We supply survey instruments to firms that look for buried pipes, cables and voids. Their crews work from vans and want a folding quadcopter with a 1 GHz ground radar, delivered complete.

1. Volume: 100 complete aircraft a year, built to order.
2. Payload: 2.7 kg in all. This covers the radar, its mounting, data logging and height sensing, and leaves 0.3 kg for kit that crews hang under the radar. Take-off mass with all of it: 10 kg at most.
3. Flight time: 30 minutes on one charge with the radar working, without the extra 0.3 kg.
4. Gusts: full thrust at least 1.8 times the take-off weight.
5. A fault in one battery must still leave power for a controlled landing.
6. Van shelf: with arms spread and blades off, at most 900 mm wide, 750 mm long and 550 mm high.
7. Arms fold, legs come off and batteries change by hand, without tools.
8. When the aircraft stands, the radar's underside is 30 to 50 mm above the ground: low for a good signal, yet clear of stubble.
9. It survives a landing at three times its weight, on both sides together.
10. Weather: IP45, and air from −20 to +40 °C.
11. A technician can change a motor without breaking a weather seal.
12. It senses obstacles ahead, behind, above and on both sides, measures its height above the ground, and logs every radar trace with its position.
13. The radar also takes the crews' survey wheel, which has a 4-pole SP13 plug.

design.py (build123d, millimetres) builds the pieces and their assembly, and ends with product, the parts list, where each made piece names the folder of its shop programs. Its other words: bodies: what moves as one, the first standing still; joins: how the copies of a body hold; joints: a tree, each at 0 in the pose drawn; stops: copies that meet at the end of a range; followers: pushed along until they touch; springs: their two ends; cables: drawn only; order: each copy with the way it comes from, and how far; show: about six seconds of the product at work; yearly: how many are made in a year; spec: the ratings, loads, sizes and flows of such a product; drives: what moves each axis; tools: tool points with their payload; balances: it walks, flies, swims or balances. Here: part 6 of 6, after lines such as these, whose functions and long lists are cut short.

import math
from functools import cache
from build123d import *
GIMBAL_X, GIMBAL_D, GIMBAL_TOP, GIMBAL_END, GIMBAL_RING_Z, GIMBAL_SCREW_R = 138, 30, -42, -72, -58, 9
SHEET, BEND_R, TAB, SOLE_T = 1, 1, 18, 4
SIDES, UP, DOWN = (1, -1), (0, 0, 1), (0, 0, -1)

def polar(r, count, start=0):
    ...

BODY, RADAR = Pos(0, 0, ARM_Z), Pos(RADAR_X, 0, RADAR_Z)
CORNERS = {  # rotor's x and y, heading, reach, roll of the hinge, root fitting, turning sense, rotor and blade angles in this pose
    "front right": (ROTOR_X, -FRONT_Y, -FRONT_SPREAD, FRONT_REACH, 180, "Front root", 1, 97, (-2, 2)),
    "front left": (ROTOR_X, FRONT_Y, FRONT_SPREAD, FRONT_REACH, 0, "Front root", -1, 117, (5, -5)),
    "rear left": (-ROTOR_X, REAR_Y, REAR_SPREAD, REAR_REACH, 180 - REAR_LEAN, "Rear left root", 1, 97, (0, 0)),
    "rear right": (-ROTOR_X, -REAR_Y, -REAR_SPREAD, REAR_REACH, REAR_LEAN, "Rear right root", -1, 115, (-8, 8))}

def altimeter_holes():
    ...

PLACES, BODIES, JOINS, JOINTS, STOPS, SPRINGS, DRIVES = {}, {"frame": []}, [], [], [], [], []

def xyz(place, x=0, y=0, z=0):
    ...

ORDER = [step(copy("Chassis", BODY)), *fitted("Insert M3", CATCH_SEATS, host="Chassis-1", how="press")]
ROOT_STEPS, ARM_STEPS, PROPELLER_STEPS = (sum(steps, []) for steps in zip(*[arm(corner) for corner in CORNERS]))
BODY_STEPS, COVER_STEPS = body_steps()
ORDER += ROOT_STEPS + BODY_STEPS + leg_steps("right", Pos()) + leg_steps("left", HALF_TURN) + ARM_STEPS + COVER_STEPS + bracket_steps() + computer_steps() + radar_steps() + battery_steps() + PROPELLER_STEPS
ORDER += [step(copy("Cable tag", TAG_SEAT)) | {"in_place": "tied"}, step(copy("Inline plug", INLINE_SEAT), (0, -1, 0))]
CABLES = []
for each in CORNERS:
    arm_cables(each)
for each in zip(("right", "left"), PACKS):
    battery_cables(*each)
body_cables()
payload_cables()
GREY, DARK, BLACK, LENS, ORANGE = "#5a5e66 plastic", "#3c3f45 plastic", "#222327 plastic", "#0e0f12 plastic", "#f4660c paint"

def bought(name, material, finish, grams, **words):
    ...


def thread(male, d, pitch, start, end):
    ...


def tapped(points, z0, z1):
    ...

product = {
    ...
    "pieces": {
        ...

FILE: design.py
        "Frame gasket": bought("self-adhesive closed-cell sealing strip 2 x 1.5, 0.7 m", "EPDM foam", "black foam", 0.4),
        "Belly gasket": bought("self-adhesive closed-cell sealing strip 2 x 1.5, 0.6 m", "EPDM foam", "black foam", 0.4),
        "Computer gasket": bought("self-adhesive closed-cell sealing strip 2 x 1.5, 0.4 m", "EPDM foam", "black foam", 0.2),
        "Hood gasket": bought("self-adhesive closed-cell sealing strip 4 x 3, 0.8 m", "EPDM foam", "black foam", 1.5),
        "Fan collar": bought("self-adhesive closed-cell sealing strip 4 x 1.5, 0.2 m", "EPDM foam", "black foam", 0.2),
        "Antenna tape": bought("double-sided acrylic foam tape 19 x 1.1, 150 long", "acrylic foam", "black foam", 2.3),
        "Nose seal": bought("neutral silicone sealant, bead", "silicone rubber", "black rubber", 0.1, flexible=True),
        "Mirrored nose seal": bought("neutral silicone sealant, bead", "silicone rubber", "black rubber", 0.1, flexible=True),
        "Mount seal": bought("neutral silicone sealant, bead", "silicone rubber", "black rubber", 0.4, flexible=True),
        "Root seal": bought("neutral silicone sealant, bead", "silicone rubber", "black rubber", 0.15, flexible=True),
        "Seam sealer": bought("polyurethane seam sealer, bead", "polyurethane rubber", ORANGE, 0.8, flexible=True),
        "Mirrored seam sealer": bought("polyurethane seam sealer, bead", "polyurethane rubber", ORANGE, 0.8, flexible=True),
        "Cable tie": bought("cable tie 2.5 x 100", "pa66", BLACK, 0.2, flexible=True),
        "Radar strap": bought("back-to-back hook-and-loop strap 16 x 1.5, 0.8 m", "pa66", BLACK, 8, flexible=True),
        "Light pipe": bought("panel light pipe 3 x 21", "pc", "clear", 0.2),
        "Gimbal port": bought("gimbal quick-release port", "aluminium and pa66", BLACK, 32, threads=tapped(polar(GIMBAL_SCREW_R, 3, 60), GIMBAL_END, GIMBAL_END + 8)),
        "Altimeter": bought("24 GHz radar altimeter, 12 V 1.5 W", "abs", DARK, 95, threads=tapped(altimeter_holes(), 0, -8)),
        "Jack": bought("sealed push-pull panel socket, 9 mm, 4 pins, key A, 30 V 5 A", "brass", "#1c1c1e paint", 4),
        "Sensor jack": bought("sealed push-pull panel socket, 9 mm, 4 pins, key B, 30 V 5 A", "brass", "#1c1c1e paint", 4),
        "Supply jack": bought("sealed push-pull panel socket, 9 mm, 2 pins, key C, 30 V 10 A", "brass", "#1c1c1e paint", 4),
        "Radar jack": bought("sealed push-pull panel socket, 9 mm, 3 pins, key D, 30 V 8 A", "brass", "#1c1c1e paint", 4),
        "Jack cap": bought("ribbed push-on cap for a 9 mm panel socket", "rubber EPDM", "black rubber", 0.7),
        "Plug": bought("sealed push-pull cable plug, 4 pins, key B, 30 V 5 A", "pa66", BLACK, 4),
        "Long plug": bought("sealed push-pull cable plug with bend relief, 4 pins, key A, 30 V 5 A", "pa66", BLACK, 5),
        "Sensor plug": bought("sealed push-pull cable plug with bend relief, 4 pins, key B, 30 V 5 A", "pa66", BLACK, 5),
        "Supply plug": bought("sealed push-pull cable plug, 2 pins, key C, 30 V 10 A", "pa66", BLACK, 4),
        "Radar plug": bought("sealed push-pull cable plug with bend relief, 3 pins, key D, 30 V 8 A", "pa66", BLACK, 5),
        "Inline plug": bought("sealed inline cable coupling, 4 pins, 30 V 5 A", "pa66", BLACK, 6),
        "Cable tag": bought("flag cable tag, 18 x 21", "vinyl", "#18a066 plastic", 0.3, flexible=True),
        "Network jack": bought("RJ45 panel socket", "pa66", BLACK, 4),
        "Network plug": bought("RJ45 plug with boot", "pvc", "#e4e4e2 plastic", 4),
        "Survey socket": bought("sealed panel socket SP13, 4 pins, 30 V 5 A", "pa66", BLACK, 5, threads=[thread(True, 12, 1, (0, 0, -12), (0, 0, 0)), thread(True, 13, 1, (0, 0, 3), (0, 0, 12))]),
        "Panel nut": bought("panel nut M12 x 1", "pa66", BLACK, 0.3, threads=[thread(False, 12, 1, (0, 0, 0), (0, 0, 2.5))]),
        "Survey cap": bought("dust cap for socket SP13", "pa66", "#2c4fb0 plastic", 2, threads=[thread(False, 13, 1, (0, 0, 5), (0, 0, 12))]),
    },
    "bodies": BODIES,
    "joins": JOINS,
    "joints": JOINTS,
    "stops": STOPS,
    "followers": [{"joint": "detent", "between": ["Plunger ball-1", "Battery lever-1"], "toward": 1}],
    "springs": SPRINGS,
    "drives": DRIVES,
    "tools": [{"on": "Sole-1", "at": xyz(RADAR, z=-SOLE_T), "payload_kg": 0.3}],  # what the radar and its kit leave of the 2.7 kg payload
    "balances": True,
    "cables": CABLES,
    "order": ORDER,
    "show": [{"light": True, "seconds": 0.5}, {"move": {f"{corner} rotor": 360 for corner in CORNERS}, "seconds": 1.5},
             {"move": {f"{corner} rotor": 2160 for corner in CORNERS}, "seconds": 2, "steady": True},
             {"move": {f"{corner} rotor": 3960 if "front" in corner else 4320 for corner in CORNERS}, "seconds": 2, "steady": True}],
    "spec": {"grams": 8700, "volts": 52.8, "watts": 1050, "run_hours": 0.5,
             "loads": [{"on": f"Motor base-{k}", "newtons": 44, "way": list(UP)} for k in (1, 3)] + [{"joint": "battery lever", "newton_metres": 1.5}]},
}
